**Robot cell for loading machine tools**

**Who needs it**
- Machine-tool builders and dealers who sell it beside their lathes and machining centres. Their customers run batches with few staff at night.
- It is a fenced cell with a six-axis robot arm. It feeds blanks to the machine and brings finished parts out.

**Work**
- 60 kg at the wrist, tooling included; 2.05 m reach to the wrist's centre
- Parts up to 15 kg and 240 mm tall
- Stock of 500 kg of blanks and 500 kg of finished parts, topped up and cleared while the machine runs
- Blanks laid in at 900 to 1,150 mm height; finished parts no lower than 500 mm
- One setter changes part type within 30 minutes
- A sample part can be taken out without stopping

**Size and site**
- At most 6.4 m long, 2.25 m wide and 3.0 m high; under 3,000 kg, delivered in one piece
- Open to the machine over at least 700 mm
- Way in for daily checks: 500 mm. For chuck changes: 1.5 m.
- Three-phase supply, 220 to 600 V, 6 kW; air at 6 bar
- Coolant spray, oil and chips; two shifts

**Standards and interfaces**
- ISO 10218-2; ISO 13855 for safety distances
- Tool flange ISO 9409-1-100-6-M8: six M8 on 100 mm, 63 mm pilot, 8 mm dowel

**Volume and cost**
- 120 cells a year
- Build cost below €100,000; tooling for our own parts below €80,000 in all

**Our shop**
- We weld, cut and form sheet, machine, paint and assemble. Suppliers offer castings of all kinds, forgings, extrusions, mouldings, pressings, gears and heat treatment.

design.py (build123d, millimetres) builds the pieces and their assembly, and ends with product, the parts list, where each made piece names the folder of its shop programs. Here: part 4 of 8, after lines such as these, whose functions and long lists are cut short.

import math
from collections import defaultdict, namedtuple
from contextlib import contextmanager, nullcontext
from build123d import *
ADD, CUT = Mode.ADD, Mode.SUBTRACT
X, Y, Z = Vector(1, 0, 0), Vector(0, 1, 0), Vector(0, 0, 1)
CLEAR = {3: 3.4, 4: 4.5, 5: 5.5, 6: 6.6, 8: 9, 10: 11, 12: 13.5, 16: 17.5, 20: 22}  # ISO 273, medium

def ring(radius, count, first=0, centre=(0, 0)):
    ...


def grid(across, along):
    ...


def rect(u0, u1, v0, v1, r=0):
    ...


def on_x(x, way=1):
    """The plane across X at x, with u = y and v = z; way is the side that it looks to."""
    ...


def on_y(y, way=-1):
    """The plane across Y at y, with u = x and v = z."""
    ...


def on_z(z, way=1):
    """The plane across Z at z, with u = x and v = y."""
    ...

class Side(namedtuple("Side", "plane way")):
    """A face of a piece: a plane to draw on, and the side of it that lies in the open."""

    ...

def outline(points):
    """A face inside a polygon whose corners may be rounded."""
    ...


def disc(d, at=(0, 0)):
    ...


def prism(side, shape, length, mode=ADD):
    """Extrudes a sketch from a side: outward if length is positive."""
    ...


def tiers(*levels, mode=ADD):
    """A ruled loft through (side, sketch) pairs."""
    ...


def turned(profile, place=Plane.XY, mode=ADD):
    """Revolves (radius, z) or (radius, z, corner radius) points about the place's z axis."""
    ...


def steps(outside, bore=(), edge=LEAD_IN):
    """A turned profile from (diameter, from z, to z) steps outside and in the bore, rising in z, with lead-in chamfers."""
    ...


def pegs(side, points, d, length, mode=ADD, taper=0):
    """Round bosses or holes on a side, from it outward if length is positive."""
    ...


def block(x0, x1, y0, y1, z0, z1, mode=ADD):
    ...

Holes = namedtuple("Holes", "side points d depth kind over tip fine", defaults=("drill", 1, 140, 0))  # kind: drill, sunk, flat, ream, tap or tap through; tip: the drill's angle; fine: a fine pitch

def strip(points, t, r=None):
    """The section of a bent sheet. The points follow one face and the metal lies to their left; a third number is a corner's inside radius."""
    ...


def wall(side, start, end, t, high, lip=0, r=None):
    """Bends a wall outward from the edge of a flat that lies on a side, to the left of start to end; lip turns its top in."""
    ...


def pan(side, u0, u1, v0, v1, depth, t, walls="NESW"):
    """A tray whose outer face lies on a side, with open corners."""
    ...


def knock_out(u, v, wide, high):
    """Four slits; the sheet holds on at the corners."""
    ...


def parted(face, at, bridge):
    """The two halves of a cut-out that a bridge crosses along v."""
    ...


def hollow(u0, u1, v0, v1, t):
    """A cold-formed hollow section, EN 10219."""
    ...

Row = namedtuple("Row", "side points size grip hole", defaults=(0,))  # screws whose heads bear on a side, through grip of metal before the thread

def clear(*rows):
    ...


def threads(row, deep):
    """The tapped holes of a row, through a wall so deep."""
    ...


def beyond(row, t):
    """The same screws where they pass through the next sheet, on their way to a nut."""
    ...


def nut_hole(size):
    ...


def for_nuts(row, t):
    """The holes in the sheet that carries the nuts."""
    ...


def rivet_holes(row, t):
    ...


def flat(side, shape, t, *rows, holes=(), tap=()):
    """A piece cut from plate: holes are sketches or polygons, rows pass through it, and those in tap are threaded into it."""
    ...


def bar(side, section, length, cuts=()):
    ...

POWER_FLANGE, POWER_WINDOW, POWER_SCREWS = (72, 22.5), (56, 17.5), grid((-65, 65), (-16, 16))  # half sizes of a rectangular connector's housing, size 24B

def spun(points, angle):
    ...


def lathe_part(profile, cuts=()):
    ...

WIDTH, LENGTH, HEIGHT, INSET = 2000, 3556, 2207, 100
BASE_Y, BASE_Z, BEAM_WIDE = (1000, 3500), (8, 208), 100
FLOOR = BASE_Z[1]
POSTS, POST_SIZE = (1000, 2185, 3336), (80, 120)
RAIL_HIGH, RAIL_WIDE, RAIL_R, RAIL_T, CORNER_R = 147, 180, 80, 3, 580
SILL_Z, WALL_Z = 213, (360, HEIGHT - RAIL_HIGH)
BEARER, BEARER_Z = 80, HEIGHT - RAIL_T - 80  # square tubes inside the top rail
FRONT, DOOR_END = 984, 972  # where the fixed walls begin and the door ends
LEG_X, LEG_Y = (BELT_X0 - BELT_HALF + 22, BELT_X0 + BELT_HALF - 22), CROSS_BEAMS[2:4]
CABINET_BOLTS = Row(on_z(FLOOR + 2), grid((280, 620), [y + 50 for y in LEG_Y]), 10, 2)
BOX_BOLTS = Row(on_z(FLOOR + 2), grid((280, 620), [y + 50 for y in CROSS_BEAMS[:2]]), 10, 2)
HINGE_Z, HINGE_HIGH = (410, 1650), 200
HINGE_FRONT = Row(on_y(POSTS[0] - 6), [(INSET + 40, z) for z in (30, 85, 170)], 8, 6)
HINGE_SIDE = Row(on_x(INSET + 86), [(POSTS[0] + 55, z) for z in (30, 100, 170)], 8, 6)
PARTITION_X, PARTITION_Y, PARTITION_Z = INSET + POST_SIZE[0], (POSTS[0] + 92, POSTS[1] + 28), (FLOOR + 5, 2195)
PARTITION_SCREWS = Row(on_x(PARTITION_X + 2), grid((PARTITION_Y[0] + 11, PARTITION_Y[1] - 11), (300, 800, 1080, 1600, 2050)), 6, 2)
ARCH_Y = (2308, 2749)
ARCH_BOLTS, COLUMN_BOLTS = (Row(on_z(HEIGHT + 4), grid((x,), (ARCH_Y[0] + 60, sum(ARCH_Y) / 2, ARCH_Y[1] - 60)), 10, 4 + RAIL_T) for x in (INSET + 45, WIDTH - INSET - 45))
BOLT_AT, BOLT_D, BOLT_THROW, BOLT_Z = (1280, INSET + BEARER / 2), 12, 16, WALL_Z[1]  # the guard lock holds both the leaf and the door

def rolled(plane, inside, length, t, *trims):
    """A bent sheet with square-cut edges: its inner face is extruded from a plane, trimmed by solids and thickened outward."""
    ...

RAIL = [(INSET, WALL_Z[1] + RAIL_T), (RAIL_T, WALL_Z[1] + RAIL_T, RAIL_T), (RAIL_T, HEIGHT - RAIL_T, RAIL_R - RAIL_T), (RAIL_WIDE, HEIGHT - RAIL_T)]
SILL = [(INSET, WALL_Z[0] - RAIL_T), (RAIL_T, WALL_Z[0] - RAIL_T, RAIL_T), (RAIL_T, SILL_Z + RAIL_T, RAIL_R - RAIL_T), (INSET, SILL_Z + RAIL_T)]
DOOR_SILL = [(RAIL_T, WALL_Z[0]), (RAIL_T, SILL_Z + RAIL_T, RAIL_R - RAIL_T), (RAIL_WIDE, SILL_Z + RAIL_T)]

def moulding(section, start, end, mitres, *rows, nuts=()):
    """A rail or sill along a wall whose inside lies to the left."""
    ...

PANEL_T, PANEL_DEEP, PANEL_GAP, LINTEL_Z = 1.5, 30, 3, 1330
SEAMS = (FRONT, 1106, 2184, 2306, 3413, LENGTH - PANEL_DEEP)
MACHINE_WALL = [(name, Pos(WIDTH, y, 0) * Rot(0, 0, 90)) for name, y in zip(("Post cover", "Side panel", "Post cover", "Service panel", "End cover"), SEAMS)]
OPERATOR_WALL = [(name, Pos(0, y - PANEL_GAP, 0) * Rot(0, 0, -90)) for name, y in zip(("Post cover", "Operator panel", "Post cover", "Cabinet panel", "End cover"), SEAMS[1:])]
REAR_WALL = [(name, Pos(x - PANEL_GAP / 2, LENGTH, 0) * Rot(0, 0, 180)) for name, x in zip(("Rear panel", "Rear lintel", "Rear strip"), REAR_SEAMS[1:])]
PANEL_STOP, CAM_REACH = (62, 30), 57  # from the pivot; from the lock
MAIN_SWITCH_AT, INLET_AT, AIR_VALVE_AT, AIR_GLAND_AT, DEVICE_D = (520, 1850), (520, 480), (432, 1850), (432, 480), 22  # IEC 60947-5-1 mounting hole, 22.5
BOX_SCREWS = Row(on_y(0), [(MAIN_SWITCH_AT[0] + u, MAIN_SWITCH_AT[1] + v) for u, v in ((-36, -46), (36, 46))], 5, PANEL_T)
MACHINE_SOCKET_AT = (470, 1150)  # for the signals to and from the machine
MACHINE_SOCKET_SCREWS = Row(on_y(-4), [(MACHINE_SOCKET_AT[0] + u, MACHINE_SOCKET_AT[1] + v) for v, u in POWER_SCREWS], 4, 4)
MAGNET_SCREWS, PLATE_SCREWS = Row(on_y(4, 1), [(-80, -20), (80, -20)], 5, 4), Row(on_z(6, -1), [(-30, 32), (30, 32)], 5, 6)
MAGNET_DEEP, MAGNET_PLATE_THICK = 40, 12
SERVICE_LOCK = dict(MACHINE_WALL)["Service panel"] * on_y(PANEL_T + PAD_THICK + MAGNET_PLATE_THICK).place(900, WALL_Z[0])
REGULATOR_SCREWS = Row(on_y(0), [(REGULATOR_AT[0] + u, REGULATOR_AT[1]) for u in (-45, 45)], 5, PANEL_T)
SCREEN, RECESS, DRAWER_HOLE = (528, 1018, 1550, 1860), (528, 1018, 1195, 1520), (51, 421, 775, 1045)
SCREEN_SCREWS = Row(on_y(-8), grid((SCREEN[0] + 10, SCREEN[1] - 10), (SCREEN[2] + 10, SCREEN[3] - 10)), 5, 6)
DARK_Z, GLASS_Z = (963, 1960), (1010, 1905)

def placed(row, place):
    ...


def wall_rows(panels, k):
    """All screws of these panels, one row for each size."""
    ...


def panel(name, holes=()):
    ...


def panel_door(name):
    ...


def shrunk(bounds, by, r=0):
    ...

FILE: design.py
def make_end_cover():
    return panel("End cover")


def make_cabinet_panel():
    return panel_door("Cabinet panel")


def make_operator_panel():
    return panel("Operator panel", [shrunk(SCREEN, 20), shrunk(RECESS, 5), shrunk(DRAWER_HOLE, 0, 4), *(disc(nut_hole(5), p) for p in SCREEN_SCREWS.points)])


def make_rear_panel():
    (u, v), (high, wide) = MACHINE_SOCKET_AT, POWER_WINDOW
    return panel("Rear panel", [disc(DEVICE_D + 0.5, p) for p in (MAIN_SWITCH_AT, INLET_AT, AIR_VALVE_AT, AIR_GLAND_AT)] + [rect(u - wide, u + wide, v - high, v + high, 2)]
                 + [disc(CLEAR[5], p) for p in BOX_SCREWS.points] + [disc(nut_hole(4), p) for p in MACHINE_SOCKET_SCREWS.points])


def make_rear_lintel():
    return panel("Rear lintel", [disc(CLEAR[5], p) for p in REGULATOR_SCREWS.points])


def make_rear_strip():
    return panel("Rear strip")


RAIL_HOLE_IN, RAIL_HOLES_Y = 136, range(1156, 1877, 40)  # for a site's options
MACHINE_RAIL_HOLES = Row(on_z(HEIGHT), grid((WIDTH - RAIL_HOLE_IN,), RAIL_HOLES_Y) + grid((WIDTH - RAIL_HOLE_IN - 26, WIDTH - RAIL_HOLE_IN + 26), (830, 886)), 6, RAIL_T)
OPERATOR_RAIL_HOLES = Row(on_z(HEIGHT), grid((RAIL_HOLE_IN,), (*RAIL_HOLES_Y, 2250, 2286, *range(2776, 2977, 40))), 6, RAIL_T)


def make_machine_rail():
    return moulding(RAIL, (WIDTH, 0), (WIDTH, LENGTH), (1, 1), COLUMN_BOLTS, MACHINE_RAIL_HOLES, nuts=wall_rows(MACHINE_WALL, 0))


def make_rear_rail():
    return moulding(RAIL, (WIDTH, LENGTH), (0, LENGTH), (1, 1), nuts=wall_rows(REAR_WALL, 0))


def make_operator_rail():
    return moulding(RAIL, (0, LENGTH), (0, CORNER_R), (1, 0), ARCH_BOLTS, OPERATOR_RAIL_HOLES, nuts=wall_rows(OPERATOR_WALL, 0))


def make_front_rail():
    return moulding(RAIL, (CORNER_R, 0), (WIDTH, 0), (0, 1))


def make_machine_sill():
    return moulding(SILL, (WIDTH, FRONT), (WIDTH, LENGTH), (0, 1), nuts=[*wall_rows(MACHINE_WALL, 1), placed(MAGNET_SCREWS, SERVICE_LOCK)])


def make_rear_sill():
    return moulding(SILL, (WIDTH, LENGTH), (0, LENGTH), (1, 1), nuts=wall_rows(REAR_WALL, 1))


def make_operator_sill():
    return moulding(SILL, (0, LENGTH), (0, FRONT), (1, 0), nuts=wall_rows(OPERATOR_WALL, 1))


def make_rail_corner():
    """Rounds the top rail and, turned over, the door's sill; its rim lies on z = 0."""
    with BuildPart() as part:
        revolve(Plane.XZ * strip([(CORNER_R, 0), (CORNER_R, RAIL_HIGH), (CORNER_R - RAIL_WIDE, RAIL_HIGH)], RAIL_T, RAIL_R - RAIL_T), Axis.Z, 90)
    return part.part


def make_surround():
    """The dark plate round the screen and the pendant's recess."""
    back, end = SCREEN[0] - 40, SEAMS[2] - PANEL_GAP - FRONT
    return flat(on_y(0), [(back, DARK_Z[0], 160), (end, DARK_Z[0]), (end, DARK_Z[1]), (back, DARK_Z[1])], 2, beyond(SCREEN_SCREWS, 2), holes=[shrunk(SCREEN, 20), shrunk(RECESS, 5)])


RECESS_DEEP = 110
RECESS_BUTTONS = [(RECESS[1] - 45, RECESS[3] - 50 - 70 * k) for k in range(4)]


def make_pendant_recess():
    with BuildPart() as part:
        pan(on_y(RECESS_DEEP + PANEL_T), *RECESS, RECESS_DEEP, PANEL_T)
        pegs(on_y(RECESS_DEEP + PANEL_T), [*RECESS_BUTTONS, (RECESS[0] + 40, RECESS[2] + 40)], DEVICE_D + 0.5, PANEL_T, CUT)
    return part.part


def make_touch_screen():
    with BuildPart() as part:
        prism(on_y(-2), shrunk(SCREEN, 0, 6), 8)
        prism(on_y(-10), shrunk(SCREEN, 35), -1, CUT)
        prism(on_y(-2, 1), shrunk(SCREEN, 22), 55)
        clear(SCREEN_SCREWS)
        pegs(SCREEN_SCREWS.side, SCREEN_SCREWS.points, 10.5, 2, CUT)
    return part.part


PENDANT_AT, PENDANT_THICK, PENDANT_LOW = (RECESS[0] + 220, RECESS[2] + 135), 50, -95


def make_pendant():
    """Its case, screen, joystick and stop button"""
    with BuildPart() as part:
        prism(on_z(0), [(-160, PENDANT_LOW, 60), (160, PENDANT_LOW, 50), (160, 60, 30), (110, 105, 25), (-160, 75, 60)], PENDANT_THICK)
        prism(on_z(PENDANT_THICK), rect(-100, 70, -52, 58, 4), -2, CUT)
        pegs(on_z(PENDANT_THICK), [(120, -35), (115, 55)], 30, 22)
    return part.part


def make_pendant_cradle():
    ledge, lip = PENDANT_AT[1] + PENDANT_LOW, RECESS_DEEP - PENDANT_THICK - 2.5
    return bar(on_x(PENDANT_AT[0] - 95), strip([(RECESS_DEEP, ledge), (lip, ledge), (lip, ledge + 35)], 2), 190)


def make_device(head, high, body):
    """A button, lock or gland for a 22 mm hole; the panel's face is z = 0."""
    with BuildPart() as part:
        turned([(0, -body), (DEVICE_D / 2, -body), (DEVICE_D / 2, 0), (15, 0), (15, 4), (11.5, 5), (11.5, high - 8), *([(head / 2, high - 8), (head / 2, high - 3)] if head > 23 else []), (head / 2 - 3, high), (0, high)])
    return part.part


def make_gland():
    return lathe_part(steps([(DEVICE_D, -20, 0), (30, 0, 8), (26, 8, 28)], [(15, -20, 28)]))


CAM_Z, CAM_THICK = -PANEL_DEEP - 0.7, 4  # the cam catches behind the next panel's edge


def make_lock():
    """The housing; a lug on the insert turns through a quarter in its pocket."""
    with BuildPart() as part:
        turned([(7.05, CAM_Z + 0.1), (DEVICE_D / 2, CAM_Z + 0.1), (DEVICE_D / 2, 0), (14, 0), (12, 4), (8.05, 4), (8.05, -8), (7.05, -8)])
        prism(on_z(CAM_Z + 0.1), disc(19) & outline(rect(-1.5, 10, -1.5, 10)), 5, CUT)
    return part.part


def make_lock_insert():
    with BuildPart() as part:
        turned(steps([(14, CAM_Z, -7.95), (16, -7.95, -4)], edge=0))
        prism(on_z(-4), rect(-4, 4, -4, 4), 7)
        prism(on_z(CAM_Z), rect(-4, 4, -4, 4), 0.3 - CAM_THICK)
        block(0, 9.2, -1.5, 1.5, CAM_Z + 0.2, CAM_Z + 5)
        pegs(on_z(CAM_Z - CAM_THICK), [(0, 0)], 5, 11, CUT)
    return part.part


def make_lock_cam():
    return flat(on_z(CAM_Z), rect(-10, CAM_REACH, -10, 10, 8), -CAM_THICK, holes=[rect(-4.03, 4.03, -4.03, 4.03)])


def make_regulator():
    """Its back is z = 0, and its bowl hangs to -y."""
    with BuildPart() as part:
        prism(on_z(0), rect(-65, 65, -25, 25, 4), 56)
        turned(steps([(40, -120, 0), (34, 0, 70)], edge=2), on_y(0, 1).at(0, 30))
        pegs(on_z(0), [(-45, 0), (45, 0)], 5, 12, CUT)
    return part.part


# Partition and sampling drawer
BULGE_Y, BULGE_Z, BULGE_DEEP = (PARTITION_Y[0] + 30, PARTITION_Y[1] - 30), (1116, 1568), 90
BULGE_FACE = PARTITION_X + 2
DRAWER_Y, DRAWER_Z, DRAWER_X, DRAWER_TRAVEL, SLIDE_THICK = (1785, 2105), (790, 855), (0, 560), 400, 12.7  # a part of 240 stands upright under the opening's top
HOUSING_Y = (DRAWER_Y[0] - SLIDE_THICK - 2, DRAWER_Y[1] + SLIDE_THICK + 2)
SLIDE_X, SLIDE_Z = (45, 545), 825
HOUSING_SCREWS = [Row(on_y(y, way), [(x, SLIDE_Z) for x in (100, 500)], 4, 2) for y, way in zip(HOUSING_Y, (-1, 1))]
DRAWER_SCREWS = [Row(on_y(y + 1.5 * way, way), [(x, SLIDE_Z) for x in (100, 420)], 4, 1.5) for y, way in zip(DRAWER_Y, (1, -1))]
PULL_SCREWS = Row(on_x(1.5), [(sum(DRAWER_Y) / 2 + y, 840) for y in (-40, 40)], 5, 3.5)
DRAWER_LOCK = Location(Plane((DRAWER_X[1] + MAGNET_PLATE_THICK, sum(DRAWER_Y) / 2, DRAWER_Z[0] - 6), -Y, -X))
HOUSING_X, STRUT_THICK = (35, 615), 5  # two struts prop the housing's inner end on the base beam
STRUTS = [Pos(0, y, 0) for y in (HOUSING_Y[0] - STRUT_THICK, HOUSING_Y[1])]
STRUT_SCREWS = Row(on_x(INSET + BEAM_WIDE + STRUT_THICK), grid((22, 44), (FLOOR - 26,)), 6, STRUT_THICK)
PARTITION_KNOCK_OUTS, PARTITION_TIES = grid((1302, 1696, 2090), (2102,)), Row(on_x(BULGE_FACE), [(1404, 2035), (1696, 2035), (1696, 871), *grid((1696, 2150), (1643, 1709))], 5, 2)
BULGE_COVER = (BULGE_Y[0] + 25, BULGE_Y[1] - 25, BULGE_Z[0] + 25, BULGE_Z[1] - 53)
BULGE_SCREWS = Row(on_x(BULGE_FACE + BULGE_DEEP + PANEL_T), grid([sum(BULGE_Y) / 2 + 242 * k for k in range(-2, 3)], (BULGE_COVER[2] + 18, BULGE_COVER[3] - 18)), 5, PANEL_T)
BULGE = [(BULGE_FACE, BULGE_Z[1]), (BULGE_FACE + BULGE_DEEP, BULGE_Z[1] - 45), (BULGE_FACE + BULGE_DEEP, BULGE_Z[0]), (BULGE_FACE, BULGE_Z[0])]


def make_partition():
    holes = [rect(HOUSING_Y[0] - 0.2, HOUSING_Y[1] + 0.2, DRAWER_Z[0] - 8.2, 1050), shrunk(BULGE_COVER, 35, 10)]
    for y, z in PARTITION_KNOCK_OUTS:
        gland = (y + 54, z)
        holes += [*knock_out(y, z, 36, 70), *(disc(4.5, (y + u, z + v)) for u, v in grid((-16, 16), (-42, 42))), *parted(disc(24, gland) - disc(20, gland), gland, 3)]
    return flat(on_x(PARTITION_X), rect(*PARTITION_Y, *PARTITION_Z), 2, PARTITION_SCREWS, PARTITION_TIES, holes=holes)


def make_bulge():
    """Covers the wiring behind the operator's panel."""
    with BuildPart() as part:
        prism(on_y(BULGE_Y[0], 1), strip([(BULGE_FACE, BULGE_Z[0]), *BULGE[2:0:-1], (BULGE_FACE + 0.9, BULGE_Z[1] - 0.45)], 2), BULGE_Y[1] - BULGE_Y[0])
        prism(BULGE_SCREWS.side.moved(-PANEL_T), shrunk(BULGE_COVER, 35, 10), -2, CUT)
        clear(for_nuts(BULGE_SCREWS, 2))
    return part.part


def make_bulge_cover():
    return flat(BULGE_SCREWS.side, shrunk(BULGE_COVER, 0, 3), -PANEL_T, BULGE_SCREWS)


def make_bulge_end():
    return flat(on_y(0), [(*p, 4 * (p[0] > BULGE_FACE)) for p in BULGE], 2)


def make_drawer_housing():
    (near, far), low = HOUSING_Y, DRAWER_Z[0] - 8
    with BuildPart() as part:
        prism(on_x(HOUSING_X[0]), strip([(near, DRAWER_Z[1]), (near, low), (far, low), (far, DRAWER_Z[1])], 2), HOUSING_X[1] - HOUSING_X[0])
        clear(*HOUSING_SCREWS, for_nuts(placed(MAGNET_SCREWS, DRAWER_LOCK), 2))
    return part.part


def make_drawer_strut():
    foot, head, (low, high) = INSET + BEAM_WIDE + 2 * STRUT_THICK, HOUSING_X[1] - 10, (FLOOR - 48, FLOOR - 4)
    with BuildPart() as part:
        prism(on_y(0, 1), [(foot, low), (foot + 35, low, 10), (head, DRAWER_Z[0], 20), (head, DRAWER_Z[1] - 5, 5), (head - 45, DRAWER_Z[1] - 5, 5), (head - 45, DRAWER_Z[0], 20), (foot + 12, high, 5), (foot, high)], STRUT_THICK)
        wall(on_y(0, 1), (foot, high), (foot, low), STRUT_THICK, 56)
        clear(STRUT_SCREWS)
    return part.part


def make_drawer_tray():
    """Its tall back wall shuts the partition's opening when the drawer is out."""
    with BuildPart() as part:
        pan(on_z(DRAWER_Z[0]), *DRAWER_X, *DRAWER_Y, DRAWER_Z[1] - DRAWER_Z[0], 1.5)
        prism(on_x(DRAWER_X[1], -1), rect(DRAWER_Y[0] + 5.25, DRAWER_Y[1] - 5.25, DRAWER_Z[1] - 1, DRAWER_HOLE[3] - 3), 1.5)
        prism(on_x(DRAWER_X[1], -1), rect(HOUSING_Y[0] + 2, HOUSING_Y[1] - 2, DRAWER_Z[1] + 5, DRAWER_HOLE[3] - 3), 1.5)  # wider above the slides
        clear(*DRAWER_SCREWS, PULL_SCREWS, for_nuts(placed(PLATE_SCREWS, DRAWER_LOCK), 1.5))
    return part.part


def make_drawer_front():
    return flat(on_x(0), rect(DRAWER_Y[0] - 35, DRAWER_Y[1] + 35, DRAWER_HOLE[2] - 10, DRAWER_HOLE[3] + 10, 4), -2, PULL_SCREWS)


def make_drawer_pull():
    with BuildPart() as part:
        prism(on_z(0), rect(-55, 55, -14, 14, 13), 16)
        prism(on_z(16), rect(-32, 32, -9, 9, 8), -12, CUT)
        pegs(on_z(0), [(-40, 0), (40, 0)], 5, 10, CUT)
    return part.part


def slide_member(inner):
    """A ball-bearing slide 45 x 500: its back is y = 0, and a lug on the inner member runs in a slot of the outer."""
    back, front = SLIDE_X[::-1]
    with BuildPart() as part:
        if inner:
            prism(on_x(front), [(6, -14), (SLIDE_THICK, -11), (SLIDE_THICK, 11), (6, 14)], back - front)
            block(back - 30, back - 10, 3, 6, 6, 12)
            pegs(on_y(SLIDE_THICK), [(x, 0) for x, _ in DRAWER_SCREWS[0].points], 4, 6.7, CUT)
        else:
            prism(on_x(front), [(0, -22), (11, -22), (11, -11.9), (5.95, -14.1), (5.95, 14.1), (11, 11.9), (11, 22), (0, 22)], back - front)
            block(back - 30 - DRAWER_TRAVEL, back - 9, 2.9, 6, 5.9, 12.1, CUT)
            pegs(on_y(0, 1), [(x, 0) for x, _ in HOUSING_SCREWS[0].points], 4, 5.95, CUT)
    return part.part


# Cleaning box
CLEANING_X = (260, 850)
CLEANING = [(770, 750), (770, 520), (1000, FLOOR), (1540, FLOOR), (1760, 500), (1760, 750)]
BLOW_SCREWS = Row(on_y(CLEANING[0][0] + 2, 1), [(470, 700), (530, 700)], 5, 2)  # blow-off valve
NOZZLE_AT, DRAIN = (500, 580), (419, 555, 1265, 1295)


def make_cleaning_trough():
    with BuildPart() as part:
        prism(on_x(CLEANING_X[0]), strip(CLEANING, 2), CLEANING_X[1] - CLEANING_X[0])
        prism(on_z(FLOOR), shrunk(DRAIN, 0, 5), 2, CUT)
        clear(BOX_BOLTS, BLOW_SCREWS)
        pegs(BLOW_SCREWS.side, [NOZZLE_AT], DEVICE_D + 0.5, -2, CUT)
    return part.part


def make_nozzle():
    return lathe_part(steps([(DEVICE_D, -20, 0), (30, 0, 6), (14, 6, 110), (8, 110, 130)], [(10, -20, -6), (5, -6, 130)]))


def make_cleaning_side():
    return flat(on_x(0), [(*p, 4) for p in CLEANING], 2)


# Control cabinet: a sealed box behind the cabinet panel
CABINET_X, CABINET_Y, CABINET_TOP = (185, 700), (2312, 3370), 2000
CABINET_COVER, COVER_GAP = (2372, 3332, 385, 1975), 2  # a foam strip of 3 is squeezed in the gap
CABINET_SCREWS = Row(on_x(CABINET_X[0] - 4 - COVER_GAP, -1), grid((CABINET_COVER[0] + 8, CABINET_COVER[1] - 8), range(CABINET_COVER[2] + 15, CABINET_COVER[3], 390))
                     + grid((2692, 3012), (CABINET_COVER[2] + 8, CABINET_COVER[3] - 8)), 5, 2 + COVER_GAP)
RACK, RACK_WALL = 30, 3  # square tubes: two uprights carry the mounting plate, two bearers the transformer
MOUNTING_PLATE, MOUNTING_THICK = (2402, 3302, 690, 1900), 3
MOUNTING_X = CABINET_X[1] - 2 - RACK - MOUNTING_THICK
RACK_Y, BEARERS_X = (MOUNTING_PLATE[0] + 20, MOUNTING_PLATE[1] - 20), (500, 660)
MOUNTING_SCREWS = Row(on_x(MOUNTING_X, -1), grid((0,), (710, 1270, 1880)), 8, MOUNTING_THICK)
DIN_Z, DIN_LONG, DIN_WIDE, DIN_HIGH = (1130, 1800), 380, 35, 7.5  # EN 60715 TH 35-7.5
DIN_RAILS, DIN_HOLES = [(3100, DIN_Z[0]), (2600, DIN_Z[1]), (3000, DIN_Z[1])], grid((-140, 0, 140), (0,))
EAR, EAR_THICK = 24, 3
Unit = namedtuple("Unit", "bought y z wide high deep grams finish")
UNITS = {"Transformer": Unit("three-phase autotransformer 220-600 V to 400 V, 13 kVA", 2810, FLOOR + 2 + RACK + 150, 380, 300, 210, 55000, "dark grey paint"),
         "Drive unit": Unit("six-axis servo drive 400 V 10 kVA, 3 x 55 A and 3 x 10 A peak, with safe torque off, safe zones, separately fed brake outputs and a built-in braking resistor for 10 kJ a stop", 2650, 1000, 480, 380, 250, 19000, "aluminium"),
         "Robot computer": Unit("robot computer 24 V 60 W with Ethernet, a field bus, 16 inputs and 16 outputs", 2640, 1480, 420, 300, 150, 5500, "zinc steel"),
         "Vision computer": Unit("industrial computer 24 V 45 W", 3140, 1480, 260, 240, 110, 3500, "black paint"),
         "Power supply": Unit("DIN rail power supply 400 V to 24 V 40 A, with six fused outputs", 3215, DIN_Z[0], 150, 130, 130, 2500, "aluminium"),
         "Safety relay": Unit("configurable two-channel safety relay 24 V, 32 safe inputs, 16 safe outputs", 3060, DIN_Z[0], 135, 110, 115, 600, "#e0b010 plastic"),
         "Lamp relay": Unit("relay unit, coil 24 V, two contacts of 10 A", 2945, DIN_Z[0], 70, 110, 80, 150, "grey plastic"),
         "Contactor": Unit("contactor 4-pole 400 V 32 A with a mirror contact, coil 24 V", 2520, DIN_Z[1], 90, 100, 110, 600, "grey plastic"),
         "Circuit breaker": Unit("transformer protection breaker 3-pole 690 V, adjustable 12-40 A", 3140, DIN_Z[1], 90, 100, 75, 700, "white plastic"),
         "Branch breaker": Unit("three circuit breakers 3-pole 400 V on one bus bar: 16 A, 6 A and 6 A", 2900, DIN_Z[1], 170, 100, 75, 1100, "white plastic"),
         "Inverter": Unit("frequency inverter 400 V 0.55 kW with safe torque off", 3060, 820, 90, 190, 150, 1200, "grey plastic")}
TWIN, TRANSFORMER = 160, UNITS["Transformer"]
UNIT_PLACES = [(name, unit.y + TWIN * k, unit.z) for name, unit in UNITS.items() if unit is not TRANSFORMER for k in range(2 if name in ("Contactor", "Inverter") else 1)]
FAN_AT, FAN_SCREWS = (450, 3150), grid((-52.5, 52.5), (-52.5, 52.5))
VENT_AT, FILTER_HIGH = (330, 490), 20
FILTERS = [on_z(CABINET_TOP).place(*FAN_AT), on_y(CABINET_Y[1], 1).place(*VENT_AT)]
FILTER_SCREWS = Row(on_z(3), FAN_SCREWS, 4, 3)
VENT_SLOTS = [rect(-w, w, v - 3.5, v + 3.5, 3.4) for v in range(-48, 49, 12) for w in [round(math.sqrt(56**2 - v**2))]]
EARTH_STUD, PLATE_STUD = on_y(CABINET_Y[1] - 2).place(560, 1720), MOUNTING_SCREWS.side.place(3240, 1700)
LINER_SCREWS = Row(on_z(CABINET_TOP + 2), grid((CABINET_X[0] + 30,), (2400, 2840, 3280)), 4, 2)
Entry = namedtuple("Entry", "place wide high r rows cables")  # a rubber membrane with a hole for each cable; its z looks out of the cabinet
ROOF_WAY = (345, 2530)
ENTRIES = {"Cabinet grommet": Entry(on_y(CABINET_Y[0] + 2).place(540, 325), 200, 70, 20, 2, {"blow valve": 6, "drawer": 5, "earth": 5, "service door": 5, "in motor": 9, "in eye": 4, "out motor": 9, "out eye": 4, "signals": 10, "tool": 16, "motors": 22, "end eye": 4}),
           "Mains grommet": Entry(on_y(CABINET_Y[1] - 2, 1).place(350, 1850), 130, 60, 20, 2, {"pressure": 4, "station": 6, "machine stop": 7, "curtain": 6, "mains": 14, "machine": 10, "mains earth": 5, "panel earth": 5, "out curtain": 5}),
           "Roof grommet": Entry(on_z(CABINET_TOP - 2).place(*ROOF_WAY), 60, 60, 30, 2, {"camera": 6, "beacon": 5, "lamps 1": 5, "lamps 2": 5}),
           "Front grommet": Entry(Location(Plane((CABINET_X[0], CABINET_Y[0] + 30, 1320), Z, -X)), 160, 36, 12, 1, {"release": 6, "buttons": 6, "pendant": 8, "pendant stop": 5, "screen": 7, "door": 7, "guard lock": 5})}
KNOCK_OUTS = [(315, z) for z in (1501, 1597, 1693)]
SPARE_ROWS = grid(range(235, 400, 26), (1777,)) + grid((235, 287, 339, 391), (1847, 1883))


def ear_points(unit):
    across = (40 - unit.wide / 2, unit.wide / 2 - 40) if unit.wide > 100 else (0,)
    return grid(across, [way * (unit.high + EAR) / 2 for way in (-1, 1)])


UNIT_SCREWS = Row(on_x(MOUNTING_X - EAR_THICK, -1), [(y + u, z + v) for name, y, z in UNIT_PLACES if z not in DIN_Z for u, v in ear_points(UNITS[name])], 6, EAR_THICK)
DIN_SCREWS = Row(on_x(MOUNTING_X - 1, -1), [(y + u, z) for y, z in DIN_RAILS for u, _ in DIN_HOLES], 5, 1)
TRANSFORMER_BOLTS = Row(on_z(FLOOR + 2 + RACK + 4), [(0, TRANSFORMER.y + way * (TRANSFORMER.wide + EAR) / 2) for way in (-1, 1)], 8, 4)
RACK_HOLES, TRANSFORMER_HOLES = ([rivet_holes(row, RACK_WALL)] for row in (MOUNTING_SCREWS, TRANSFORMER_BOLTS))


def make_cabinet_upright():
    back = MOUNTING_X + MOUNTING_THICK
    return bar(on_z(FLOOR + 2), hollow(back, back + RACK, -RACK / 2, RACK / 2, RACK_WALL), 1700, RACK_HOLES)


def make_transformer_bearer():
    """Reaches over two cross beams."""
    return bar(on_y(LEG_Y[0] + 50, 1), hollow(-RACK / 2, RACK / 2, FLOOR + 2, FLOOR + 2 + RACK, RACK_WALL), LEG_Y[1] - LEG_Y[0], TRANSFORMER_HOLES)


def make_mounting_plate():
    rack = MOUNTING_SCREWS._replace(points=[(y, z) for y in RACK_Y for _, z in MOUNTING_SCREWS.points])
    return flat(rack.side, shrunk(MOUNTING_PLATE, 0, 6), -MOUNTING_THICK, rack, *(for_nuts(row, MOUNTING_THICK) for row in (UNIT_SCREWS, DIN_SCREWS)))


def make_din_rail():
    """Its back is z = 0."""
    lip = DIN_HIGH - 1
    with BuildPart() as part:
        prism(on_x(-DIN_LONG / 2), strip([(-DIN_WIDE / 2, lip), (-13.5, lip), (-13.5, 0), (13.5, 0), (13.5, lip), (DIN_WIDE / 2, lip)], 1, 0.8), DIN_LONG)
        pegs(on_z(0), DIN_HOLES, CLEAR[5], 1, CUT)
    return part.part


def entry_shape(e, by=0):
    return disc(e.wide + 2 * by) if e.wide == 2 * e.r else shrunk((-e.wide / 2, e.wide / 2, -e.high / 2, e.high / 2), -by, e.r + by)


def entry_holes(e):
    columns = math.ceil(len(e.cables) / e.rows)
    return {name: ((k // e.rows - (columns - 1) / 2) * round((e.wide - 20) / columns), (k % e.rows - (e.rows - 1) / 2) * 0.4 * e.high) for k, name in enumerate(e.cables)}


def make_grommet(e):
    """Its groove takes the edge of the sheet, which lies between z = 0 and 2."""
    with BuildPart() as part:
        for z, rim in ((-2, 4), (0, 0), (2, 4)):
            prism(on_z(z), entry_shape(e, rim), 2)
        for name, p in entry_holes(e).items():
            pegs(on_z(-2), [p], e.cables[name] + 0.4, 6, CUT)
    return part.part


def cut_entries(*names):
    for e in map(ENTRIES.get, names):
        prism(Side(Plane(e.place), 1), entry_shape(e), 2, CUT)


def cut_vent(place):
    for slot in VENT_SLOTS:
        prism(Side(Plane(place), 1), slot, -2, CUT)


def make_cabinet_body():
    (front, back), (near, far) = CABINET_X, CABINET_Y
    with BuildPart() as part:
        prism(on_z(FLOOR + 2), strip([(front, near), (back, near), (back, far), (front, far)], 2), CABINET_TOP - FLOOR - 4)
        cut_entries("Cabinet grommet", "Mains grommet")
        cut_vent(FILTERS[1])
        for p in KNOCK_OUTS:
            for slit in knock_out(*p, 60, 36):
                prism(on_y(near, 1), slit, 2, CUT)
        pegs(on_y(near, 1), SPARE_ROWS + [(x + u, z + v) for x, z in KNOCK_OUTS for u, v in grid((-37, 37), (-16, 16))], 4.5, 2, CUT)
        clear(for_nuts(placed(FILTER_SCREWS, FILTERS[1]), 2))
    return part.part


def make_sealing_foil():
    """Covers the spare holes and the knock-outs from inside"""
    return bar(on_y(CABINET_Y[0] + 2, 1), rect(220, 410, 1465, 1900, 5), 0.5)


def make_cabinet_floor():
    return flat(on_z(FLOOR), rect(*CABINET_X, *CABINET_Y, 4), 2, CABINET_BOLTS)


def make_cabinet_roof():
    with BuildPart() as part:
        prism(on_z(CABINET_TOP), rect(*CABINET_X, *CABINET_Y, 4), -2)
        cut_entries("Roof grommet")
        cut_vent(FILTERS[0])
        clear(beyond(placed(FILTER_SCREWS, FILTERS[0]), 2), for_nuts(LINER_SCREWS, 2))
    return part.part


def make_cabinet_front():
    with BuildPart() as part:
        prism(on_x(CABINET_X[0], -1), rect(*CABINET_Y, FLOOR, CABINET_TOP), 2)
        prism(on_x(CABINET_X[0], -1), shrunk(CABINET_COVER, 24, 6), 2, CUT)
        cut_entries("Front grommet")
        clear(for_nuts(CABINET_SCREWS, 2))
    return part.part


def make_cabinet_cover():
    return flat(CABINET_SCREWS.side, shrunk(CABINET_COVER, 0, 4), -2, CABINET_SCREWS)


def make_cover_seal():
    return flat(CABINET_SCREWS.side.moved(-2), shrunk(CABINET_COVER, 13, 8), -3, holes=[shrunk(CABINET_COVER, 23, 2)])


def make_filter():
    """A louvred frame on z = 0, with its mat"""
    with BuildPart() as part:
        prism(on_z(0), rect(-75, 75, -75, 75, 8), FILTER_HIGH)
        pegs(on_z(0), [(0, 0)], 114, 8, CUT)
        for slot in VENT_SLOTS:
            prism(on_z(FILTER_HIGH), slot, -9, CUT)
        pegs(FILTER_SCREWS.side, FAN_SCREWS, 10, FILTER_HIGH, CUT)
        clear(FILTER_SCREWS)
    return part.part


def make_liner():
    """Carries the partition on above the cabinet."""
    x, start = CABINET_X[0], PARTITION_Y[1] + 2
    with BuildPart() as part:
        prism(on_y(start, 1), strip([(x, PARTITION_Z[1]), (x, CABINET_TOP), (x + 110, CABINET_TOP)], 2), CABINET_Y[1] - start)
        clear(LINER_SCREWS)
    return part.part


def device_case(wide, high, deep):
    """Its back is z = 0; it has a terminal ledge above and below."""
    prism(on_z(0), rect(-wide / 2, wide / 2, -high / 2, high / 2, 3), 0.7 * deep)
    prism(on_z(0), rect(-wide / 2, wide / 2, -0.32 * high, 0.32 * high, 3), deep)


def make_unit(wide, high, deep, points, size):
    """A bought device with tapped holes in its back."""
    with BuildPart() as part:
        device_case(wide, high, deep)
        pegs(on_z(0), points, size, 12, CUT)
    return part.part

def cabinet_unit(name):
    """It clips on a rail, or is screwed on by its ears."""
    u, half = UNITS[name], DIN_WIDE / 2
    with BuildPart() as part:
        device_case(u.wide, u.high, u.deep)
        if u.z in DIN_Z:
            latch = [(half + 1, 0), (half - 0.6, DIN_HIGH - 2), (half - 0.6, DIN_HIGH - 1), (half, DIN_HIGH - 1), (half, DIN_HIGH)]  # sprung
            prism(on_x(-u.wide / 2), [*latch, *((-y, z) for y, z in latch[::-1])], u.wide, CUT)
        else:
            prism(on_z(0), rect(20 - u.wide / 2, u.wide / 2 - 20, -u.high / 2 - EAR, u.high / 2 + EAR, 6), EAR_THICK)
            pegs(on_z(0), ear_points(u), CLEAR[6], EAR_THICK, CUT)
    return part.part


def make_transformer():
    """It stands on two feet, at -y."""
    u, sole = TRANSFORMER, on_y(-TRANSFORMER.high / 2, 1)
    with BuildPart() as part:
        device_case(u.wide, u.high, u.deep)
        for x in BEARERS_X:
            z = (u.deep + sum(BEARERS_X)) / 2 - x
            prism(sole, rect(-u.wide / 2 - EAR, u.wide / 2 + EAR, z - 20, z + 20, 4), TRANSFORMER_BOLTS.grip)
            prism(sole, rect(5 - u.wide / 2, u.wide / 2 - 5, z - 20, z + 20), u.high / 4)
            pegs(sole, [(y - u.y, z) for _, y in TRANSFORMER_BOLTS.points], CLEAR[8], TRANSFORMER_BOLTS.grip, CUT)
    return part.part


def make_earth_stud():
    """An M8 stud on its weld flange, with its ring lug, lock washer and nut."""
    with BuildPart() as part:
        turned(steps([(30, 0, 3), (18, 3, 5), (8, 5, 20)]))
        prism(on_z(5), ring(7.5, 6), 6.5)
    return part.part


def make_fan():
    with BuildPart() as part:
        prism(on_z(0), rect(-60, 60, -60, 60, 6), 38)
        pegs(on_z(0), [(0, 0)], 114, 38, CUT)
        pegs(on_z(2), [(0, 0)], 46, 34)
        prism(on_z(32), rect(-59, 59, -3, 3), 4)
        pegs(on_z(0), FAN_SCREWS, 4, 12, CUT)
    return part.part


# Camera hood: a ridge and two wings, drawn with the top on z = 0
HOOD_X, HOOD_WIDE, HOOD_TOP, HOOD_Y, HOOD_T = 690, 1260, 2627, 2532, 2
RIDGE_HALF, WING, WING_SLOPE, EAVE, EAVE_R, NOSE = 258, 400, 20, 120, 50, 70
HOOD = Pos(HOOD_X + HOOD_WIDE / 2, HOOD_Y, HOOD_TOP)
WINGS = [HOOD * Rot(0, 0, turn) * Pos(0, RIDGE_HALF, 0) * Rot(-WING_SLOPE, 0, 0) for turn in (0, 180)]
HOOD_SECTION = [(s * (HOOD_WIDE / 2 - HOOD_T), z, r) for s, z, r in ((-1, -EAVE, 0), (-1, -HOOD_T, EAVE_R - HOOD_T), (1, -HOOD_T, EAVE_R - HOOD_T), (1, -EAVE, 0))]
LAMP_D, LAMP_POINTS = 40, [(75 + 82 * k, -88) for k in range(4)]
LAMP_SCREWS = [Row(on_x(way * HOOD_WIDE / 2, way), LAMP_POINTS, 5, HOOD_T) for way in (-1, 1)]
CAMERA_X, BEACON_X, BEACON_SIZE, BEACON_HIGH = 13, -385, 300, 90
CAMERA_SCREWS = Row(on_z(0), [(CAMERA_X + u, 0) for u in (-25, 25)], 5, HOOD_T)
BEACON_SCREWS = Row(on_z(-HOOD_T, -1), grid((BEACON_X - 35, BEACON_X + 35), (-35, 35)), 5, HOOD_T)
VENTS, VENT_D, VENT_BAR = grid((BEACON_X - 10, 113), (-150, 150)), 92, 22
COLUMN_SCREWS = Row(on_z(0), grid((520,), (-168, -70, 70, 168)), 6, HOOD_T)
RIDGE_TIES = [Row(on_z(0), grid((-484, 21), (-168, 168)), 5, HOOD_T), Row(on_x(HOOD_WIDE / 2), grid((-28, 28), (-68, -105)), 5, HOOD_T)]
WING_TIES = Row(on_z(0), grid((-530, 530), (260,)), 5, HOOD_T)
ARCH = [(INSET, HEIGHT + 8), (INSET, 2360, 66), (280, 2495, 66), (560, 2572, 66), (HOOD_X, 2572)]


def mitre_wedge(y0, y1, lean0, lean1):
    drop = (EAVE + 10) * math.tan(math.radians(WING_SLOPE / 2))
    return Solid.extrude(on_x(-HOOD_WIDE).plane * outline([(y0, 0), (y0 + drop * lean0, -EAVE - 10), (y1 - drop * lean1, -EAVE - 10), (y1, 0)]), X * 2 * HOOD_WIDE)


def hood_plan(points):
    return Solid.extrude(outline(points), -Z * 2 * EAVE)


def make_hood_ridge():
    with BuildPart() as part:
        rolled(on_y(RIDGE_HALF).plane, HOOD_SECTION, 2 * RIDGE_HALF, HOOD_T, mitre_wedge(-RIDGE_HALF, RIDGE_HALF, 1, 1))
        for p in VENTS:
            for half in parted(disc(VENT_D, p), p, VENT_BAR):
                prism(on_z(0), half, -HOOD_T, CUT)
        pegs(on_z(0), [(BEACON_X, 0)], 14, -HOOD_T, CUT)
        clear(CAMERA_SCREWS, BEACON_SCREWS, COLUMN_SCREWS, *RIDGE_TIES)
    return part.part


def make_hood_wing():
    half = HOOD_WIDE / 2
    with BuildPart() as part:
        rolled(on_y(WING).plane, HOOD_SECTION, WING, HOOD_T, mitre_wedge(0, WING + 1, 1, 0), hood_plan([(-half, -1), (half, -1), (half, WING), (half - NOSE, WING - NOSE), (NOSE - half, WING - NOSE), (-half, WING)]))
        clear(*LAMP_SCREWS, WING_TIES)
    return part.part


def make_hood_nose():
    half = HOOD_WIDE / 2
    with BuildPart() as part:
        rolled(on_x(-half).plane, [(WING - NOSE, -HOOD_T), (WING - HOOD_T, -HOOD_T, EAVE_R - HOOD_T), (WING - HOOD_T, -EAVE)], HOOD_WIDE, HOOD_T, hood_plan([(half, WING), (-half, WING), (NOSE + 1 - half, WING - NOSE - 1), (half - NOSE - 1, WING - NOSE - 1)]))
    return part.part


def make_arch():
    with BuildPart() as part:
        prism(on_y(ARCH_Y[0], 1), strip([*ARCH[:0:-1], (INSET, HEIGHT), (INSET + 75, HEIGHT)], 4), ARCH_Y[1] - ARCH_Y[0])
        clear(ARCH_BOLTS)
    return part.part


def make_arch_cheek():
    return flat(on_y(0, 1), strip([(x, z, r[0] - 60) if r else (x, z) for x, z, *r in ARCH[::-1]], 64) - strip(ARCH[::-1], 4), 4)


def make_column():
    with BuildPart() as part:
        pan(on_x(WIDTH - INSET, -1), *ARCH_Y, HEIGHT, HOOD_TOP - HOOD_T, BEARER, 4)
        clear(COLUMN_BOLTS, for_nuts(placed(COLUMN_SCREWS, HOOD), 4))
    return part.part


def make_lamp():
    half = HOOD_WIDE / 2 - HOOD_T
    with BuildPart() as part:
        turned(steps([(LAMP_D, -half, 30 - half), (LAMP_D - 6, 30 - half, half - 30), (LAMP_D, half - 30, half)]))
        for way in (-1, 1):
            pegs(on_z(way * half, way), [(0, 0)], 5, -12, CUT)
    return part.part


def make_camera():
    with BuildPart() as part:
        prism(on_z(0), rect(-35, 35, -30, 30, 5), 70)
        turned(steps([(34, 70, 95), (44, 95, 125)], [(0, 70, 120), (36, 120, 125)]))
        pegs(on_z(0), [(-25, 0), (25, 0)], 5, 12, CUT)
    return part.part


def make_beacon():
    half = BEACON_SIZE / 2
    with BuildPart() as part:
        tiers((on_z(0), rect(-60, 60, -60, 60, 20)), (on_z(BEACON_HIGH - 35), rect(-100, 100, -100, 100, 25)))
        prism(on_z(BEACON_HIGH - 35), rect(-half, half, -half, half, 30), 35)
        turned(rect(7, 10, BEACON_HIGH - 4, BEACON_HIGH), mode=CUT)  # round the head of its lid's screw
        prism(on_z(BEACON_HIGH), ring(3.5, 6), -3, CUT)
        pegs(on_z(0), grid((-35, 35), (-35, 35)), 5, 12, CUT)
    return part.part


# Corner door
DOOR_EDGE, DOOR_RETURN, SKIN_IN, SKIN_T, DOOR_Z = 1120, 85, 3, 2, (335, WALL_Z[1] - 4)
DOOR_SEAMS, WINDOW_Y, WINDOW_X = (876, 989), 696, 772
FRAME_IN = SKIN_IN + SKIN_T
SHELF_Z, RIB_Z, UPRIGHT = (340, 2045), (600, 985, 1925), 40  # the frame behind the skin
UPRIGHTS = [(FRAME_IN, 865), (FRAME_IN, WINDOW_Y + 58), (WINDOW_X + 58, FRAME_IN), (DOOR_SEAMS[1] - 20, FRAME_IN)]
HINGE_AT, HINGE_PIN_D, DOOR_SWING, ARM_Z, TAIL_Y, TAIL_X = (24, 950), 16, 100, 110, 980, 140
NOTCH, NOTCH_Z, NOTCH_TIP, FACET_SLOPE = 55, (1030, 1390), 30, 42  # a sloping facet closes each pointed end
BUTTON_FACE = Side(Plane((DOOR_EDGE - NOTCH / 2 - FRAME_IN, NOTCH / 2 + FRAME_IN, 0), X + Y, X - Y), 1)
DOOR_BUTTONS = [(0, 1335 - 66 * k) for k in range(5)]
FASCIA = (-33, 33, NOTCH_Z[0] + 5, NOTCH_Z[1] - 2)
FASCIA_SCREWS = Row(BUTTON_FACE.moved(PANEL_T), [*grid((-25, 25), (FASCIA[2] + 8, FASCIA[3] - 8)), (-25, 1245), (25, 1180)], 4, PANEL_T)
LEAF_X, LEAF_Y, LEAF_Z, LEAF_DEEP, LEAF_TRAVEL = (1100, 1985), 90, (240, 2055), 28, 560
LEAF_WINDOW = (1192, 1880, *GLASS_Z)
GUIDE_Z, GUIDE_FACE, BEAM_FACE, DOOR_BEAM = (375, 2015), LEAF_Y + 42, LEAF_Y + 72, 60  # the leaf's guides
CARRIAGE_X, RAIL_PITCH = (1203, 1295), 60  # profile rail guide, size 20
GUIDE_X = (CARRIAGE_X[0], CARRIAGE_X[1] + LEAF_TRAVEL)
GUIDE_SCREWS = Row(on_y(GUIDE_FACE + 8, 1), [(sum(GUIDE_X) / 2 + RAIL_PITCH * k, 0) for k in range(-5, 6)], 5, 8, 6)
CARRIAGE_SCREWS = Row(on_y(BEAM_FACE + 4.2, 1), grid([sum(CARRIAGE_X) / 2 + u for u in (-25, 25)], (-16, 16)), 5, 4.2)
DOOR_BEAM_HOLES = [Holes(on_y(BEAM_FACE + DOOR_BEAM, 1), CARRIAGE_SCREWS.points, 16, 4), Holes(on_y(BEAM_FACE), CARRIAGE_SCREWS.points, 9, 4)]  # the carriages find their own place before they are tightened
KEEPER_Z, ACTUATOR_THICK = (2038, 2043), 14
ACTUATOR_SCREWS = Row(on_z(KEEPER_Z[1] + 7), [(BOLT_AT[0] + u, BOLT_AT[1]) for u in (-21, 21)], 5, 7)
CASTOR_AT, CASTOR_HIGH, CASTOR_D, CASTOR_HALF, CASTOR_PLATE, BEAM_BACK = (1240, 300), 155, 125, 68, 10, BEAM_FACE + DOOR_BEAM
CASTOR_TURN = round(math.degrees(math.atan2(HINGE_AT[1] - CASTOR_AT[1], HINGE_AT[0] - CASTOR_AT[0]))) - 90
CASTOR_BOLTS = Row(on_z(CASTOR_HIGH - 3, -1), [(CASTOR_AT[0] + u, CASTOR_AT[1] + v) for u, v in spun(grid((-40, 40), (-32, 32)), CASTOR_TURN)], 8, 3)
CASTOR_POST_X = 1255
POST_SCREWS = Row(on_y(BEAM_FACE), [(CASTOR_POST_X + DOOR_BEAM / 2 + u, z) for u, z in (*grid((-12, 12), (1790, 1900)), (0, 1473))], 6, 0)  # they blank the threads for options
CASTOR_POST_HOLES = [rivet_holes(POST_SCREWS, 3)]
HANDLE_Z = (955, 1263)
HANDLE_SCREWS, SKIRT_SCREWS = (Row(on_x(LEAF_X[1] + t), [(LEAF_Y + 17, z) for z in levels], 5, t) for t, levels in ((3, (HANDLE_Z[0] + 30, HANDLE_Z[1] - 30)), (2, (265, 315))))


def round_corner(inset, t, y, x, z0, z1, window=False):
    """A sheet that follows the door from y on its side to x on its front."""
    with BuildPart() as part:
        prism(on_z(z0), strip([(inset, y), (inset, inset, CORNER_R - inset - t), (x, inset)], t), z1 - z0)
        if window:
            block(-1, WINDOW_X, -1, WINDOW_Y, *GLASS_Z, CUT)
    return part.part


def door_post(inset, z0, z1):
    """The door's free edge, notched for the buttons."""
    edge, (low, high) = DOOR_EDGE - inset, NOTCH_Z
    with BuildPart() as part:
        prism(on_z(z0), strip([(DOOR_SEAMS[1] + 1, inset), (edge, inset, FRAME_IN + 2 - inset - SKIN_T), (edge, DOOR_RETURN)], SKIN_T), z1 - z0)
        notch = [(0, low - NOTCH_TIP), (8, low - NOTCH_TIP), (NOTCH, low), (NOTCH, high), (8, high + NOTCH_TIP), (0, high + NOTCH_TIP)]
        prism(on_y(0, 1), [(DOOR_EDGE - u, z) for u, z in notch], 8, CUT)
        prism(on_x(DOOR_EDGE, -1), notch, 8, CUT)
    return part.part


def make_corner_skin():
    return round_corner(SKIN_IN, SKIN_T, DOOR_END, DOOR_SEAMS[0] - 1, *DOOR_Z, True)


def make_skin_strip():
    return flat(on_y(SKIN_IN, 1), rect(DOOR_SEAMS[0] + 1, DOOR_SEAMS[1] - 1, *DOOR_Z), SKIN_T)


def make_post_skin():
    return door_post(SKIN_IN, *DOOR_Z)


def make_corner_frame():
    return round_corner(SKIN_IN - SKIN_T, SKIN_T, DOOR_END, DOOR_SEAMS[0] - 1, *DARK_Z, True)


def make_frame_strip():
    return flat(on_y(SKIN_IN), rect(DOOR_SEAMS[0] + 1, DOOR_SEAMS[1] - 1, *DARK_Z), SKIN_T)


def make_post_frame():
    return door_post(SKIN_IN - SKIN_T, *DARK_Z)


def make_corner_pane():
    """Bonded all round with elastic acrylic foam tape, 12 x 2, in which it can grow; drawn without the tape's thickness"""
    return round_corner(FRAME_IN, 4, WINDOW_Y + 12, WINDOW_X + 12, GLASS_Z[0] - 12, GLASS_Z[1] + 12)


def make_door_skirt():
    return round_corner(DOOR_RETURN - 2, 2, DOOR_END - 40, DOOR_EDGE, 70, SILL_Z)


def make_side_door_sill():
    return moulding(DOOR_SILL, (0, DOOR_END), (0, CORNER_R), (0, 0))


def make_front_door_sill():
    return moulding(DOOR_SILL, (CORNER_R, 0), (DOOR_EDGE, 0), (0, 0))


def make_button_plate():
    edge = DOOR_EDGE - FRAME_IN
    with BuildPart() as part:
        prism(on_z(NOTCH_Z[0] - 10), strip([(edge - NOTCH - 22, FRAME_IN), (edge - NOTCH, FRAME_IN), (edge, FRAME_IN + NOTCH), (edge, FRAME_IN + NOTCH + 22)], 2), NOTCH_Z[1] - NOTCH_Z[0] + 20)
        pegs(BUTTON_FACE, DOOR_BUTTONS, DEVICE_D + 0.5, -2, CUT)
        clear(for_nuts(FASCIA_SCREWS, 2))
    return part.part


def make_notch_facet():
    half = NOTCH / math.sqrt(2) - 2
    return flat(on_z(0), [(-half, 0), (half, 0), (0, half / math.cos(math.radians(FACET_SLOPE)), 2)], SKIN_T)


def make_button_fascia():
    return flat(BUTTON_FACE, shrunk(FASCIA, 0, 3), PANEL_T, FASCIA_SCREWS, holes=[disc(DEVICE_D + 0.5, p) for p in DOOR_BUTTONS])


def make_door_shelf():
    back, reach, end = BEAM_FACE + DOOR_BEAM + 10, LEAF_X[0] - LEAF_TRAVEL - 15, UPRIGHTS[0][1] + UPRIGHT + 10
    return flat(on_z(0), [(FRAME_IN, end), (FRAME_IN, FRAME_IN, CORNER_R - FRAME_IN), (DOOR_EDGE - 20, FRAME_IN), (DOOR_EDGE - 20, DOOR_RETURN, 5), (reach, DOOR_RETURN, 5), (reach, back, 10), (150, back, 280), (150, end - 110, 30), (60, end)], 5)


def make_door_rib():
    return flat(on_z(0), strip([(FRAME_IN, UPRIGHTS[1][1]), (FRAME_IN, FRAME_IN, CORNER_R - FRAME_IN - UPRIGHT), (UPRIGHTS[2][0], FRAME_IN)], UPRIGHT), 5)


def make_door_upright():
    return bar(on_z(SHELF_Z[0] + 5), hollow(0, UPRIGHT, 0, UPRIGHT, 3), SHELF_Z[1] - SHELF_Z[0] - 5)


def make_door_beam():
    return bar(on_x(190), hollow(BEAM_FACE, BEAM_FACE + DOOR_BEAM, -DOOR_BEAM / 2, DOOR_BEAM / 2, 3), 1130, DOOR_BEAM_HOLES)


def make_castor_post():
    return bar(on_z(GUIDE_Z[0] + DOOR_BEAM / 2), hollow(CASTOR_POST_X, CASTOR_POST_X + DOOR_BEAM, BEAM_FACE, BEAM_FACE + DOOR_BEAM, 3), GUIDE_Z[1] - GUIDE_Z[0] - DOOR_BEAM, CASTOR_POST_HOLES)


def make_castor_plate():
    return flat(on_z(CASTOR_HIGH), rect(CASTOR_AT[0] - CASTOR_HALF, CASTOR_AT[0] + CASTOR_HALF, BEAM_BACK, BEAM_BACK + 150, 3), CASTOR_PLATE, tap=[CASTOR_BOLTS])


def make_castor_cheek():
    low = CASTOR_HIGH + CASTOR_PLATE
    return flat(on_x(CASTOR_AT[0]), [(BEAM_BACK, low), (BEAM_BACK + 150, low), (BEAM_BACK + 150, 240, 20), (BEAM_BACK + 30, 560, 10), (BEAM_BACK, 560)], 5, holes=[rect(BEAM_BACK + 30, BEAM_BACK + 70, 210, 340, 19)])


def make_castor_fork():
    """Its plate's top is z = 0 and the axle runs along y."""
    drop = CASTOR_D / 2 - CASTOR_HIGH
    with BuildPart() as part:
        prism(on_z(0), rect(-52, 52, -43, 43, 8), -3)
        for y in (-22, 19):
            prism(on_y(y, 1), [(-40, -3), (-16, drop - 16, 12), (16, drop - 16, 12), (40, -3)], 3)
        pegs(on_y(-26, 1), [(0, drop)], 12, 52)
        pegs(on_z(0), grid((-40, 40), (-32, 32)), CLEAR[8], -3, CUT)
    return part.part


def make_castor_wheel():
    with BuildPart() as part:
        turned([(6.05, -18.9), (16, -18.9), (20, -8), (44, -8), (48, -18), (CASTOR_D / 2, -18, 6), (CASTOR_D / 2, 18, 6), (48, 18), (44, 8), (20, 8), (16, 18.9), (6.05, 18.9)])
    return part.part


def make_hinge_block():
    corner = (INSET + POST_SIZE[0] + 6, POSTS[0] - 6)
    with BuildPart() as part:
        prism(on_z(0), strip([(INSET, corner[1]), corner, (corner[0], POSTS[0] + 78)], 6), HINGE_HIGH)
        clear(HINGE_FRONT, HINGE_SIDE)
    return part.part


STOP_POINT = tuple(a + b for a, b in zip(HINGE_AT, spun([(TAIL_X - HINGE_AT[0], TAIL_Y - HINGE_PIN_D / 2 - HINGE_AT[1])], -DOOR_SWING)[0]))
PIVOT, DOOR_STOP = (Row(on_z(ARM_Z + 15), [p], 12, 0) for p in (HINGE_AT, STOP_POINT))
HINGE_ARM_CUTS = [threads(row, 15) for row in (PIVOT, DOOR_STOP)]
LUG_BORE = Holes(on_z(12), [HINGE_AT], 16.1, 13, "ream")


def make_hinge_arm():
    """Its hook reaches round the door's upright, and carries the stop."""
    back = POSTS[0] - 6
    return bar(on_z(ARM_Z), [(8, 910, 8), (54, 910, 5), (54, 849, 10), (8, 849, 12), (8, 813, 12), (92, 813, 40), (112, 905, 60), (172, back), (INSET + 2, back), (72, 963, 10), (8, 963, 13)], 15, HINGE_ARM_CUTS)


def make_hinge_lug():
    """Its tail meets the hinge block when the door is shut, and the stop when it is open."""
    root, side, back = UPRIGHTS[0][1] + UPRIGHT, FRAME_IN + UPRIGHT, POSTS[0] - 6
    shape = [(FRAME_IN, root), (side, root), (side, root - 30), (side + 15, root - 30, 4), (74, 935, 40), (TAIL_X - 12, TAIL_Y, 10), (TAIL_X + 14, TAIL_Y, 3), (TAIL_X + 14, back, 3), (INSET, back, 10), (60, 975, 30), (FRAME_IN, 967, 10)]
    return bar(on_z(0), shape, 12, [LUG_BORE])


def make_shoulder_screw():
    with BuildPart() as part:
        turned(steps([(12, -14, 0), (HINGE_PIN_D, 0, 14), (24, 14, 25)]))
        prism(on_z(25), ring(4.6, 6), -6, CUT)
    return part.part


def make_leaf():
    with BuildPart() as part:
        pan(on_y(LEAF_Y, 1), *LEAF_X, *LEAF_Z, LEAF_DEEP, 2)
        prism(on_y(LEAF_Y, 1), shrunk(LEAF_WINDOW, 0, 6), 2, CUT)
        clear(*(for_nuts(row, 2) for row in (HANDLE_SCREWS, SKIRT_SCREWS)))
    return part.part


def make_leaf_frame():
    return flat(on_y(LEAF_Y), rect(LEAF_X[0] + 4, LEAF_X[1] - 4, *DARK_Z), 2, holes=[shrunk(LEAF_WINDOW, 0, 6)])


def make_leaf_pane():
    """Bonded all round with elastic acrylic foam tape, 20 x 2, in which it can grow; drawn without the tape's thickness"""
    return flat(on_y(LEAF_Y + 2, 1), shrunk(LEAF_WINDOW, -20, 6), 4)


def make_leaf_bar():
    return bar(on_x(LEAF_X[0] + 6), hollow(LEAF_Y + 2, GUIDE_FACE, -20, 20, 3), LEAF_X[1] - LEAF_X[0] - 12, [rivet_holes(GUIDE_SCREWS, 3)])


def make_keeper():
    x, y = BOLT_AT
    return flat(on_z(KEEPER_Z[1]), rect(x - 30, x + 30, LEAF_Y + 2, y + 18), KEEPER_Z[0] - KEEPER_Z[1], tap=[ACTUATOR_SCREWS])


def make_guard_actuator():
    """The lock reports the door shut only while it reads this block's code and its bolt is in the hole."""
    x, y = BOLT_AT
    with BuildPart() as part:
        prism(on_z(KEEPER_Z[1]), rect(x - 30, x + 30, y - 17, y + 17, 4), ACTUATOR_THICK)
        pegs(on_z(KEEPER_Z[1]), [BOLT_AT], BOLT_D + 5, ACTUATOR_THICK, CUT)
        pegs(ACTUATOR_SCREWS.side, ACTUATOR_SCREWS.points, 10, ACTUATOR_THICK, CUT)
        clear(ACTUATOR_SCREWS)
    return part.part


def make_leaf_stop():
    return flat(on_y(GUIDE_FACE, 1), rect(-10, 10, -14, 14), 12)
